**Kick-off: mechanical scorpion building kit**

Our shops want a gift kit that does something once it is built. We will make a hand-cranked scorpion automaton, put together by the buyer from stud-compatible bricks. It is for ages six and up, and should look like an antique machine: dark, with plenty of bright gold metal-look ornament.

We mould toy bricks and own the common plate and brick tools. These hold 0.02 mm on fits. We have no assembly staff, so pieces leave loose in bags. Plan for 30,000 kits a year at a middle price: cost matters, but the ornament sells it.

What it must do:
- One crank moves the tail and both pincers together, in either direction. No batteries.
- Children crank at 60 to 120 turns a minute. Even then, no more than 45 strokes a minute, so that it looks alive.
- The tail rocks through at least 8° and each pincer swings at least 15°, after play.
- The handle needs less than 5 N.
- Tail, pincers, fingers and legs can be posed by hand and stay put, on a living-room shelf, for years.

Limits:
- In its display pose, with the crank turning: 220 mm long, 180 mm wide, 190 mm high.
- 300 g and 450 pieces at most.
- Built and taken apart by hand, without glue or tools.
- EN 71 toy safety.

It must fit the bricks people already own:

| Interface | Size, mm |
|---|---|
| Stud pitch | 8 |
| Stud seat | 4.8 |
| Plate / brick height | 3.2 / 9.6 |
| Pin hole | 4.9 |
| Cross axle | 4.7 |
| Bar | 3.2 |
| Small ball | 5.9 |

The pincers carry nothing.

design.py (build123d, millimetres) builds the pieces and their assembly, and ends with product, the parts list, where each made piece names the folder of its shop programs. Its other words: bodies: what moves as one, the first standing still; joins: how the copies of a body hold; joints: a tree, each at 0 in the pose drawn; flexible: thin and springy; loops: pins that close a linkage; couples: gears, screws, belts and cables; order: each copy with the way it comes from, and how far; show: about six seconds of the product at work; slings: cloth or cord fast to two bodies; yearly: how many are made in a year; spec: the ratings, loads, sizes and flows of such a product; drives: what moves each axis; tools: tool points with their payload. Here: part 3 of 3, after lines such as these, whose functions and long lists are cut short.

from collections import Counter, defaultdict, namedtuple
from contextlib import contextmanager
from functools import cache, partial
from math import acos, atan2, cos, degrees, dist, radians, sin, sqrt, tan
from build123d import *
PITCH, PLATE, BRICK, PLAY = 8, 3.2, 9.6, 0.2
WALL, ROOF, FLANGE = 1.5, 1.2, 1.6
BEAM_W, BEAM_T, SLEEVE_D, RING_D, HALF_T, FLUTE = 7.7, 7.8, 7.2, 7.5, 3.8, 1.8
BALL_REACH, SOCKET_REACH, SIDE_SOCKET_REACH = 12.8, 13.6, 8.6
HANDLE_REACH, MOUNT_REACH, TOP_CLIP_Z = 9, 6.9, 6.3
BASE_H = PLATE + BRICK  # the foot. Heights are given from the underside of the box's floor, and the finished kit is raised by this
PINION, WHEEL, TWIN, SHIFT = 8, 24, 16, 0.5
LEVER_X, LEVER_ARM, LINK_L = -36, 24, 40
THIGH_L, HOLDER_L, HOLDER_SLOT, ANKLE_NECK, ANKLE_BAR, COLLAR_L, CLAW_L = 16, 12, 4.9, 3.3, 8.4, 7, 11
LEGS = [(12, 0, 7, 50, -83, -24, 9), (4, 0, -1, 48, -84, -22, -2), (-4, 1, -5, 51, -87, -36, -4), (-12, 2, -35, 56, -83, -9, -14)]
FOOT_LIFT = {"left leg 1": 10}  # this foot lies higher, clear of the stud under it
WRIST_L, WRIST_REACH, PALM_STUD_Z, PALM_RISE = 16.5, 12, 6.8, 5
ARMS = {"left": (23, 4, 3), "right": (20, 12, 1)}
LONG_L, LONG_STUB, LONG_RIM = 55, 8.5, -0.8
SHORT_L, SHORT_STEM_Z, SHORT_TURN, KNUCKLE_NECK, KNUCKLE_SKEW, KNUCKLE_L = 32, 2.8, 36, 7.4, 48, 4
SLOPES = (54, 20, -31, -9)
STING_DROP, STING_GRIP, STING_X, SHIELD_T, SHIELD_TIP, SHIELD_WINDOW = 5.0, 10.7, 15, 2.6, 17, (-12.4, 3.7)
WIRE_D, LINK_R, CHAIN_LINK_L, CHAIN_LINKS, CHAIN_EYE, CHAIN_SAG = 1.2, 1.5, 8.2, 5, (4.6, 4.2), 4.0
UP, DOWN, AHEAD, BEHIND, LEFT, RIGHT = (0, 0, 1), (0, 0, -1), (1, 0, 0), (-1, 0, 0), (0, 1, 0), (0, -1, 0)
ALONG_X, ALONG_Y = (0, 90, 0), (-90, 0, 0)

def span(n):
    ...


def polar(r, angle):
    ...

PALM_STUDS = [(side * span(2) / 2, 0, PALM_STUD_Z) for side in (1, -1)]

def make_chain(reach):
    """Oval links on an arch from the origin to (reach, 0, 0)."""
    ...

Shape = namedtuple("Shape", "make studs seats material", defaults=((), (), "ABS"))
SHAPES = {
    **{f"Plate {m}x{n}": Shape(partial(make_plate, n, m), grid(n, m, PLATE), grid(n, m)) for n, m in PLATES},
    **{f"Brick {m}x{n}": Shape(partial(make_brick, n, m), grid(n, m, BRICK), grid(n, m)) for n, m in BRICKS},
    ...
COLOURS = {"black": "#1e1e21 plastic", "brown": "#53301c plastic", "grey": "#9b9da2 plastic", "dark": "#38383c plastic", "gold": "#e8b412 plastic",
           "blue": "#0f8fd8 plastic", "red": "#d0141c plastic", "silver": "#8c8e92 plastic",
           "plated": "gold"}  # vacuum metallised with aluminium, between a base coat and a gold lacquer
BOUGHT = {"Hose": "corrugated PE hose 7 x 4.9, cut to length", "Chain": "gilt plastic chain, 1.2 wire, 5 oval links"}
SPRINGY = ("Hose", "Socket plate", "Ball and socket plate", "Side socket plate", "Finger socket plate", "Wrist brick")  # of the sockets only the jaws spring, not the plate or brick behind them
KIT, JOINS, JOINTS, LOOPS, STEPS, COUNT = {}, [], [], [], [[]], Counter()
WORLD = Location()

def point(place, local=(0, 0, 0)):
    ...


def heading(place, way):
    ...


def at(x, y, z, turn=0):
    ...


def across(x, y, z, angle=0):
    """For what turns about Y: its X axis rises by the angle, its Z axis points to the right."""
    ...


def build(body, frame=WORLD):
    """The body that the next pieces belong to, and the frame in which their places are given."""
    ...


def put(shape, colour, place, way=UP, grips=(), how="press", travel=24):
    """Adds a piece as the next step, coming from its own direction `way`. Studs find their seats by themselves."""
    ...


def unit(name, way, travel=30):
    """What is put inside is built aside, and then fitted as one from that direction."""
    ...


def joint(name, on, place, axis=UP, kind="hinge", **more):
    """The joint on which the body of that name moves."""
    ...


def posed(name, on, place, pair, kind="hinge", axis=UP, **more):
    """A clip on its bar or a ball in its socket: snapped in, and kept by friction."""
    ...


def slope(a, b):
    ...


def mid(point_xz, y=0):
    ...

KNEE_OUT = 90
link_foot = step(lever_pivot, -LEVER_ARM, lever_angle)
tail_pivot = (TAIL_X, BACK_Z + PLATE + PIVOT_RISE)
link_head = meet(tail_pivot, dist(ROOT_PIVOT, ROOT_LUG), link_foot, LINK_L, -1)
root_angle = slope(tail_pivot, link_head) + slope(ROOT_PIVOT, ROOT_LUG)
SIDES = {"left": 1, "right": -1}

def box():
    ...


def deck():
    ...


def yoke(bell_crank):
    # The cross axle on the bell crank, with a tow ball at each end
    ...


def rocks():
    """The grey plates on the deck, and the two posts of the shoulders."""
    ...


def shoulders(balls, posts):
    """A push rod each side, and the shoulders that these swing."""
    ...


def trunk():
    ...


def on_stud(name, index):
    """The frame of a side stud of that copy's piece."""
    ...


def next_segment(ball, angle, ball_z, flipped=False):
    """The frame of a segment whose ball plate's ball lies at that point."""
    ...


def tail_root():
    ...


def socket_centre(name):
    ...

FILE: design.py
def tail():
    cup, eye, ball = tail_root()
    way = heading(KIT[cup].place, LEFT)

    frame = next_segment(ball, SLOPES[0], 0, flipped=True)
    build("tail 1", frame)
    with unit("tail 1 unit", way):
        put("Bracket up 1x2", "black", at(0, 0, -2.5 * PLATE))
        put("Plate 1x2", "black", at(0, 0, -1.5 * PLATE))
        core = put("Ball and socket plate", "black", at(0, 0, -0.5 * PLATE))
        put("Plate 1x2", "black", at(0, 0, 0.5 * PLATE))
        put("Bracket down 1x2", "black", at(0, 0, 1.5 * PLATE, 180))
        put("Plate 1x2", "black", at(0, 0, 2.5 * PLATE))
        put("Curved slope 1x2", "black", at(8, 0, 2.5 * PLATE))
        put("Pyramid", "gold", at(-4, 0, 3.5 * PLATE))
        for s in (1, -1):
            face = Plane((0, s * (span(1) / 2 + FLANGE), 0), x_dir=AHEAD, z_dir=(0, s, 0)).location
            put("Plate 2x2", "black", face)
            for turn in (0, 180):
                for shape, y in (("Wedge left", -4), ("Wedge right", 4)):
                    put(shape, "black", face * Rot(0, 0, turn) * Pos(PITCH, y, 0))
    posed("tail 1", "tail", frame * Pos(-BALL_REACH, 0, 0), (core, cup), "ball", AHEAD)

    frame = next_segment(socket_centre(core), SLOPES[1], -PLATE / 2) * Pos(-PITCH, 0, 0)
    build("tail 2", frame)
    with unit("tail 2 unit", heading(KIT[core].place, AHEAD)):
        put("Inverted slope 1x4", "black", at(16, 0, 0))
        knob = put("Ball plate", "black", at(8, 0, -PLATE))
        put("Plate 1x1", "black", at(4, 0, 0))
        perch = put("Bracket up 1x1", "black", at(12, 0, 0))
        cup = put("Socket plate", "black", at(24, 0, 0))
        put("Plate 1x3", "black", at(20, 0, PLATE))
        put("Curved slope 1x2", "black", at(8, 0, PLATE, 180))
        rear_anchor = put("Chain end", "gold", at(20, 0, 2 * PLATE))
        build("tail 2")
        put("Star", "gold", on_stud(perch, 1) * Rot(0, 0, 10))
    posed("tail 2", "tail 1", frame * Pos(PITCH - BALL_REACH, 0, -PLATE / 2), (knob, core), "ball", AHEAD)

    frame = next_segment(socket_centre(cup), SLOPES[2], PLATE / 2) * Pos(-PITCH, 0, 0)
    build("tail 3", frame)
    with unit("tail 3 unit", heading(KIT[cup].place, AHEAD)):
        put("Inverted slope 1x2", "black", at(8, 0, 0, 180))
        perch = put("Bracket up 1x2", "black", at(16, 0, -PLATE, 180))
        put("Inverted slope 1x2", "black", at(24, 0, 0), DOWN)
        knob = put("Ball plate", "black", at(8, 0, 0))
        last_cup = put("Socket plate", "black", at(24, 0, 0))
        put("Plate 1x2", "black", at(16, 0, PLATE))
        put("Curved slope 1x2", "black", at(24, 0, PLATE))
        front_anchor = put("Chain end", "gold", at(12, 0, 2 * PLATE, 180))
        build("tail 3")
        put("Star", "gold", on_stud(perch, 2) * Rot(0, 0, 5))
    posed("tail 3", "tail 2", frame * Pos(PITCH - BALL_REACH, 0, PLATE / 2), (knob, cup), "ball", AHEAD)

    frame = Pos(socket_centre(last_cup)) * Rot(0, -SLOPES[3], 0)
    build("stinger", frame)
    post = put("Ball post", "black", Rot(0, -90, 0))
    STEPS[-1][-1]["from"] = heading(KIT[last_cup].place, AHEAD)
    with unit("stinger unit", heading(frame, AHEAD)):
        shield = put("Shield", "gold", at(STING_X, 0, -STING_DROP))
        put("Point tile", "black", at(STING_X, 0, -STING_DROP))
        holder = put("Clip holder", "black", at(0, 0, -STING_GRIP, 180), AHEAD, [shield])
    JOINS.append([holder, post, "snap"])  # the clip can also be swung round this post
    posed("stinger", "tail 3", frame, (post, last_cup), "ball", AHEAD)

    a, b = (Vector(point(KIT[end].place, (CHAIN_EYE[0] + LINK_R + 0.3, 0, CHAIN_EYE[1]))) for end in (rear_anchor, front_anchor))
    SHAPES["Chain"] = Shape(partial(make_chain, (b - a).length))
    build("tail 2")
    chain = put("Chain", "gold", Pos(a) * Rot(0, -slope((a.X, a.Z), (b.X, b.Z)), 0), UP, [rear_anchor, front_anchor], "linked")
    STEPS[-1][-1] = {"put": [chain], "in_place": "opened"}  # its two end links are split, and drawn closed
    return eye, chain


def tail_linkage(eye):
    build("tail", across(*mid(tail_pivot), root_angle))
    axle = put("Axle 3", "black", WORLD, UP, [eye], travel=34)
    for s in (1, -1):
        put("Half bush", "plated", Pos(0, 0, s * 10), (0, 0, s), [axle])
    joint("tail", "box", across(*mid(tail_pivot)), DOWN)
    link = across(*mid(link_foot), slope(link_foot, link_head))
    build("tail link", link)
    rod = put("Tail link", "brown", Pos(0, 0, -6), DOWN, travel=30)
    foot = put("Axle 3", "grey", Pos(0, 0, -4), UP, [rod], travel=40)
    put("Half bush", "brown", Pos(0, 0, 6), UP, [foot])
    put("Bush", "brown", Pos(0, 0, -12), DOWN, [foot])
    head = put("Axle 2", "grey", Pos(LINK_L, 0, -4), DOWN, [rod], travel=30)
    put("Half bush", "brown", Pos(LINK_L, 0, -10), DOWN, [head])
    put("Half bush", "brown", Pos(LINK_L, 0, 2), UP, [head])
    joint("tail link", "tail lever", link, DOWN)
    LOOPS.append({"between": ["tail link", "tail"], "at": mid(link_head), "axis": LEFT})


def leg(side, k, mount):
    # Three hinges are listed; the mount can also be swivelled on its stud, and shin and claw twisted on their bars
    _, _, _, rise, drop, toe, twist = LEGS[k]
    name, hind = f"{side} leg {k + 1}", k == len(LEGS) - 1
    hip = KIT[mount].place * Pos(MOUNT_REACH, 0, PLATE / 2) * Rot(90, 0, 0) * Rot(0, 0, rise)
    knee = hip * at(THIGH_L, 0, 0, drop - rise)
    shin_l = 2 * HOLDER_L + COLLAR_L if hind else HOLDER_L + HALF_T + ANKLE_NECK
    ankle = knee * Pos(shin_l, 0, 0) * Rot(SIDES[side] * twist, 0, 0)
    toe += FOOT_LIFT.get(name, 0)
    foot = ankle * Rot(0, 0, toe - drop)
    with unit(name, heading(hip, (*polar(1, 21), 0))):
        build(name + " hip", hip)
        thigh = put("Thigh", "black", WORLD)
        build(name + " knee", knee)
        shin = put("Bar holder", "black", WORLD, (*polar(1, rise - drop - 49), 0))
        if hind:
            collar = put("Collar", "gold", Pos(HOLDER_L + COLLAR_L / 2, 0, 0), AHEAD, [shin])
            build(name + " knee", ankle)
            heel = put("Bar holder", "black", Rot(0, 0, 180), BEHIND, [collar])
            build(name + " ankle", foot)
            sole = put("Clip holder", "black", Rot(0, 0, 180), BEHIND)
        else:
            build(name + " knee", ankle)
            with unit(name + " heel", heading(ankle, AHEAD)):
                heel = put("Clip bar", "gold", WORLD, grips=[shin])
                put("Half bush", "grey", Location((-ANKLE_NECK - HALF_T / 2, 0, 0), ALONG_X), DOWN, [heel])
            build(name + " ankle", foot)
            sole = put("Bar holder", "black", WORLD, (*polar(1, drop - toe), 0))
        put("Claw", "gold", Pos(HOLDER_L - 0.3, 0, 0), AHEAD, [sole])
    stretched = {name + " knee": KNEE_OUT}
    posed(name + " hip", "box", hip, (thigh, mount), after=stretched)
    posed(name + " knee", name + " hip", knee, (shin, thigh))
    posed(name + " ankle", name + " knee", ankle, (sole, heel), after=stretched)


def pincer(side, stub, wrist):
    s, (yaw, shut, lift) = SIDES[side], ARMS[side]
    palm = Pos(point(wrist)) * Rot(0, 0, yaw) * Rot(0, -PALM_RISE, 0) * Rot(s * 90, 0, 0)  # X forward, Z inward
    low, name = -BRICK / 2, f"{side} wrist"
    build(name, palm)
    with unit(f"{side} palm", heading(wrist, UP), 40):
        put("Inverted slope 2x2", "black", at(16, 0, low - PLATE, 180))
        hinge_plate = put("Bar plate", "black", at(20, 0, low - 2 * PLATE, -90))
        put("Plate 2x2", "black", at(16, 0, low - PLATE))
        cup = put("Wrist brick", "black", at(WRIST_REACH, 0, low, 90))
        for layer in range(2):
            put("Plate 1x2", "black", at(20, 0, low + layer * PLATE, 90))
        small_cup = put("Finger socket plate", "black", at(20, 0, low + 2 * PLATE, -90))
        put(*(("Plate 1x2", "black", at(12, 0, -low, 90)) if side == "left" else ("Plate 2x2", "black", at(8, 0, -low))))
        put("Curved slope 2x2", "black", at(16, 0, -low))
        build(name, KIT[cup].place)
        for stud, turn in zip(PALM_STUDS, (90, -90)):
            put("Dish" if side == "left" else "Star wheel", "plated", Location(stud, (0, turn, 0)))
        build(f"{side} shoulder")  # the ball is snapped in first, then slid on to its axle until the two are flush
        ball = put("Wrist ball", "black", wrist, grips=[stub])
        STEPS[-1][-1]["from"] = heading(palm, BEHIND)
    posed(name, f"{side} shoulder", palm, (cup, ball), "ball", AHEAD)

    hinge = palm * Pos(20 + HANDLE_REACH, 0, low - 1.5 * PLATE) * Rot(180, 0, 0) * Rot(0, shut, 0)  # X to the tip, Z outward
    build(f"{side} long finger", hinge)
    with unit(f"{side} long finger unit", heading(hinge, AHEAD), 40):
        blade = put("Long finger", "gold", WORLD)
        knuckle = put("Finger clip", "black", Rot(90, 0, 0) * Rot(0, 0, 180), LEFT, [blade])
    posed(f"{side} long finger", name, hinge, (knuckle, hinge_plate), axis=LEFT)

    thumb = palm * Pos(20 + SIDE_SOCKET_REACH, 0, low + 2.5 * PLATE) * Rot(90, 0, 0) * Rot(0, 0, SHORT_TURN) * Rot(0, s * lift, 0)  # X to the tip, Y inward
    build(f"{side} short finger", thumb)
    with unit(f"{side} short finger unit", heading(palm, AHEAD), 30):
        knuckle = put("Knuckle", "black", WORLD)
        x, y = polar(KNUCKLE_NECK, KNUCKLE_SKEW)
        put("Short finger", "gold", Location((x + KNUCKLE_L / 2, y - SHORT_STEM_Z, 0), ALONG_Y), AHEAD, [knuckle])
    posed(f"{side} short finger", name, thumb, (knuckle, small_cup), "ball", AHEAD)


def stud_joins():
    """Every pair of copies of which one has a stud in the other's seat."""
    seats = defaultdict(list)
    cell = lambda p: tuple(round(v) for v in p)
    for name, copy in KIT.items():
        for local in SHAPES[copy.shape].seats:
            spot = point(copy.place, local)
            for near in {cell([v + d for v, d in zip(spot, shift)]) for shift in [(a, b, c) for a in (-0.1, 0.1) for b in (-0.1, 0.1) for c in (-0.1, 0.1)]}:
                seats[near].append((name, spot))
    tips = [(name, point(copy.place, local)) for name, copy in KIT.items() for local in SHAPES[copy.shape].studs]
    return [[a, b, "press"] for a, b in sorted({(name, other) for name, tip in tips for other, spot in seats[cell(tip)] if other != name and dist(tip, spot) < 0.05})]


drive = box()
deck()
wrists = shoulders(yoke(drive["bell crank"]), rocks())
mounts = trunk()
with unit("tail unit", heading(across(0, 0, 0, root_angle + 20), AHEAD), 60):
    tail_eye, chain = tail()
tail_linkage(tail_eye)
for (side, k), mount in mounts.items():
    leg(side, k, mount)
for side, (stub, wrist) in wrists.items():
    pincer(side, stub, wrist)

# Stand it all on the table
for name, copy in KIT.items():
    KIT[name] = copy._replace(place=Pos(0, 0, BASE_H) * copy.place)
for entry in [*JOINTS, *LOOPS, *[move["turn"] for move in STEPS[0] if "turn" in move]]:
    entry["at"] = (*entry["at"][:2], entry["at"][2] + BASE_H)


@cache
def solid(shape):
    return SHAPES[shape].make()


def copies(piece):
    return [copy.place * solid(piece if piece in SHAPES else copy.shape) for copy in KIT.values() if f"{copy.shape} {copy.colour}" == piece]


def gesture(tail_leans, wrist, long_finger, short_finger, hip, knee, ankle):
    moves = {f"{segment}.lean": angle for segment, angle in zip(("tail 1", "tail 2", "tail 3", "stinger"), tail_leans)}
    for side, s in SIDES.items():
        moves |= {f"{side} wrist.tilt": wrist, f"{side} long finger": long_finger, f"{side} short finger.lean": -s * short_finger}
        for k in range(1, len(LEGS) + 1):
            moves |= {f"{side} leg {k} hip": hip, f"{side} leg {k} knee": knee, f"{side} leg {k} ankle": ankle}
    return moves


REARED = gesture((22, 26, 30, 28), 16, -30, -15, 9, 30, 15)
STRUCK = gesture((-2, -3, -13, -28), 0, 18, 18, 3, 6, 0)
TIPS = {"Long finger": (LONG_L, 0, 0), "Shield": (SHIELD_TIP, 0, -SHIELD_T)}

if __name__ == "__main__":
    assembly = Compound(children=[
        *copies("Arch tile black"),  # Arch tile black
        *copies("Axle 2 black"),  # Axle 2 black
        *copies("Axle 2 grey"),  # Axle 2 grey
        *copies("Axle 2 red"),  # Axle 2 red
        *copies("Axle 3 black"),  # Axle 3 black
        *copies("Axle 3 grey"),  # Axle 3 grey
        *copies("Axle 4 black"),  # Axle 4 black
        *copies("Axle 8 black"),  # Axle 8 black
        *copies("Axle 8 red"),  # Axle 8 red
        *copies("Axle 9 black"),  # Axle 9 black
        *copies("Ball and socket plate black"),  # Ball and socket plate black
        *copies("Ball pin black"),  # Ball pin black
        *copies("Ball plate black"),  # Ball plate black
        *copies("Ball post black"),  # Ball post black
        *copies("Bar holder black"),  # Bar holder black
        *copies("Bar plate black"),  # Bar plate black
        *copies("Bell crank brown"),  # Bell crank brown
        *copies("Bracket down 1x2 black"),  # Bracket down 1x2 black
        *copies("Bracket up 1x1 black"),  # Bracket up 1x1 black
        *copies("Bracket up 1x2 black"),  # Bracket up 1x2 black
        *copies("Brick 1x1 brown"),  # Brick 1x1 brown
        *copies("Brick 1x10 brown"),  # Brick 1x10 brown
        *copies("Brick 1x2 black"),  # Brick 1x2 black
        *copies("Brick 1x2 brown"),  # Brick 1x2 brown
        *copies("Brick 1x3 brown"),  # Brick 1x3 brown
        *copies("Brick 1x4 brown"),  # Brick 1x4 brown
        *copies("Brick 1x6 brown"),  # Brick 1x6 brown
        *copies("Brick 1x8 brown"),  # Brick 1x8 brown
        *copies("Brick 2x2 black"),  # Brick 2x2 black
        *copies("Bush brown"),  # Bush brown
        *copies("Bush gold"),  # Bush gold
        *copies("Bush grey"),  # Bush grey
        *copies("Centre plate black"),  # Centre plate black
        *copies("Chain end gold"),  # Chain end gold
        *copies("Chain gold"),  # Chain gold
        *copies("Claw gold"),  # Claw gold
        *copies("Clip bar black"),  # Clip bar black
        *copies("Clip bar gold"),  # Clip bar gold
        *copies("Clip brick brown"),  # Clip brick brown
        *copies("Clip holder black"),  # Clip holder black
        *copies("Clip tile 1x1 black"),  # Clip tile 1x1 black
        *copies("Clip tile 1x2 black"),  # Clip tile 1x2 black
        *copies("Collar gold"),  # Collar gold
        *copies("Corner plate grey"),  # Corner plate grey
        *copies("Crank arm brown"),  # Crank arm brown
        *copies("Crank grip brown"),  # Crank grip brown
        *copies("Curved slope 1x2 black"),  # Curved slope 1x2 black
        *copies("Curved slope 2x2 black"),  # Curved slope 2x2 black
        *copies("Disc wheel plated"),  # Disc wheel plated
        *copies("Dish plated"),  # Dish plated
        *copies("Eccentric grey"),  # Eccentric grey
        *copies("Eye red"),  # Eye red
        *copies("Filigree wheel plated"),  # Filigree wheel plated
        *copies("Finger clip black"),  # Finger clip black
        *copies("Finger socket plate black"),  # Finger socket plate black
        *copies("Friction pin black"),  # Friction pin black
        *copies("Gear 16 grey"),  # Gear 16 grey
        *copies("Gear 24 grey"),  # Gear 24 grey
        *copies("Gear 8 grey"),  # Gear 8 grey
        *copies("Grip pin grey"),  # Grip pin grey
        *copies("Half bush black"),  # Half bush black
        *copies("Half bush brown"),  # Half bush brown
        *copies("Half bush grey"),  # Half bush grey
        *copies("Half bush plated"),  # Half bush plated
        *copies("Head black"),  # Head black
        *copies("Hinge plate black"),  # Hinge plate black
        *copies("Holed brick 1x1 brown"),  # Holed brick 1x1 brown
        *copies("Holed brick 1x2 brown"),  # Holed brick 1x2 brown
        *copies("Holed brick 1x8 brown"),  # Holed brick 1x8 brown
        *copies("Hood black"),  # Hood black
        *copies("Hose guard black"),  # Hose guard black
        *copies("Hose silver"),  # Hose silver
        *copies("Inverted slope 1x2 black"),  # Inverted slope 1x2 black
        *copies("Inverted slope 1x4 black"),  # Inverted slope 1x4 black
        *copies("Inverted slope 2x2 black"),  # Inverted slope 2x2 black
        *copies("Joiner black"),  # Joiner black
        *copies("Knuckle black"),  # Knuckle black
        *copies("Leg mount black"),  # Leg mount black
        *copies("Long finger gold"),  # Long finger gold
        *copies("Lug plate black"),  # Lug plate black
        *copies("Nose slope black"),  # Nose slope black
        *copies("Nozzle plated"),  # Nozzle plated
        *copies("Pin connector black"),  # Pin connector black
        *copies("Pin connector blue"),  # Pin connector blue
        *copies("Pipe blue"),  # Pipe blue
        *copies("Pivot bracket black"),  # Pivot bracket black
        *copies("Pivot pin grey"),  # Pivot pin grey
        *copies("Plate 1x1 black"),  # Plate 1x1 black
        *copies("Plate 1x1 brown"),  # Plate 1x1 brown
        *copies("Plate 1x1 grey"),  # Plate 1x1 grey
        *copies("Plate 1x10 brown"),  # Plate 1x10 brown
        *copies("Plate 1x12 brown"),  # Plate 1x12 brown
        *copies("Plate 1x2 black"),  # Plate 1x2 black
        *copies("Plate 1x2 brown"),  # Plate 1x2 brown
        *copies("Plate 1x2 grey"),  # Plate 1x2 grey
        *copies("Plate 1x3 black"),  # Plate 1x3 black
        *copies("Plate 1x3 brown"),  # Plate 1x3 brown
        *copies("Plate 1x4 black"),  # Plate 1x4 black
        *copies("Plate 1x6 brown"),  # Plate 1x6 brown
        *copies("Plate 1x8 brown"),  # Plate 1x8 brown
        *copies("Plate 2x10 brown"),  # Plate 2x10 brown
        *copies("Plate 2x2 black"),  # Plate 2x2 black
        *copies("Plate 2x2 grey"),  # Plate 2x2 grey
        *copies("Plate 2x3 black"),  # Plate 2x3 black
        *copies("Plate 2x4 black"),  # Plate 2x4 black
        *copies("Plate 2x4 brown"),  # Plate 2x4 brown
        *copies("Plate 2x8 brown"),  # Plate 2x8 brown
        *copies("Plate 4x4 brown"),  # Plate 4x4 brown
        *copies("Plate 4x6 black"),  # Plate 4x6 black
        *copies("Plate 4x8 dark"),  # Plate 4x8 dark
        *copies("Plate 6x8 dark"),  # Plate 6x8 dark
        *copies("Point tile black"),  # Point tile black
        *copies("Pyramid gold"),  # Pyramid gold
        *copies("Ribbed bar silver"),  # Ribbed bar silver
        *copies("Ridge slope black"),  # Ridge slope black
        *copies("Rod end black"),  # Rod end black
        *copies("Round plate black"),  # Round plate black
        *copies("Round plate gold"),  # Round plate gold
        *copies("Round tile black"),  # Round tile black
        *copies("Rump black"),  # Rump black
        *copies("Saxophone plated"),  # Saxophone plated
        *copies("Scroll gold"),  # Scroll gold
        *copies("Shield gold"),  # Shield gold
        *copies("Short finger gold"),  # Short finger gold
        *copies("Shoulder black"),  # Shoulder black
        *copies("Side socket plate black"),  # Side socket plate black
        *copies("Side stud brick black"),  # Side stud brick black
        *copies("Small slope black"),  # Small slope black
        *copies("Socket plate black"),  # Socket plate black
        *copies("Spoked wheel plated"),  # Spoked wheel plated
        *copies("Star gold"),  # Star gold
        *copies("Star wheel plated"),  # Star wheel plated
        *copies("Stop axle grey"),  # Stop axle grey
        *copies("Strap black"),  # Strap black
        *copies("Tail lever brown"),  # Tail lever brown
        *copies("Tail link brown"),  # Tail link brown
        *copies("Thigh black"),  # Thigh black
        *copies("Tile 1x2 black"),  # Tile 1x2 black
        *copies("Tile 2x2 black"),  # Tile 2x2 black
        *copies("Wedge left black"),  # Wedge left black
        *copies("Wedge right black"),  # Wedge right black
        *copies("Wheel pin blue"),  # Wheel pin blue
        *copies("Wrist ball black"),  # Wrist ball black
        *copies("Wrist brick black"),  # Wrist brick black
    ])

product = {
    "name": "Machinery Scorpion, a hand-cranked brick automaton",
    "yearly": 30000,
    "pieces": {f"{shape} {colour}": {"finish": COLOURS[colour], "material": SHAPES[shape].material, **({"flexible": True} if shape in SPRINGY else {}),
                                     **({"bought": BOUGHT[shape]} if shape in BOUGHT else {"folder": (shape + " plated" * (colour == "plated")).lower().replace(" ", "_")})} for shape, colour in COUNT},
    "bodies": {body: [name for name, copy in KIT.items() if copy.body == body] for body in dict.fromkeys(copy.body for copy in KIT.values())},
    "joins": stud_joins() + JOINS,
    "joints": JOINTS,
    "loops": LOOPS,
    "couples": [{"follows": "tail axle", "drive": "crank", "ratio": -PINION / WHEEL, "between": [drive["tail axle", f"Gear {WHEEL}"], drive["crank", f"Gear {PINION}"]]},
                {"follows": "arm axle", "drive": "tail axle", "ratio": -1, "between": [drive["arm axle", f"Gear {TWIN}"], drive["tail axle", f"Gear {TWIN}"]]}],
    "slings": [[chain, "tail 2", "tail 3"]],  # a chain of loose links, which folds and tightens as a cord does
    "drives": [],  # turned by hand: the kit has no motor, cable or board
    "tools": [{"on": name, "at": point(copy.place, TIPS[copy.shape]), "payload_kg": 0} for name, copy in KIT.items() if copy.shape in TIPS],  # for show: they carry nothing
    "order": STEPS[0],
    "show": [{"move": {"crank": 1080}, "seconds": 2.2, "steady": True},
             {"move": REARED, "seconds": 0.9},
             {"move": STRUCK, "seconds": 0.6},
             {"move": dict.fromkeys(REARED, 0), "seconds": 0.6},
             {"move": {"crank": 2160}, "seconds": 2, "steady": True}],
    "spec": {"grams": 263},
}
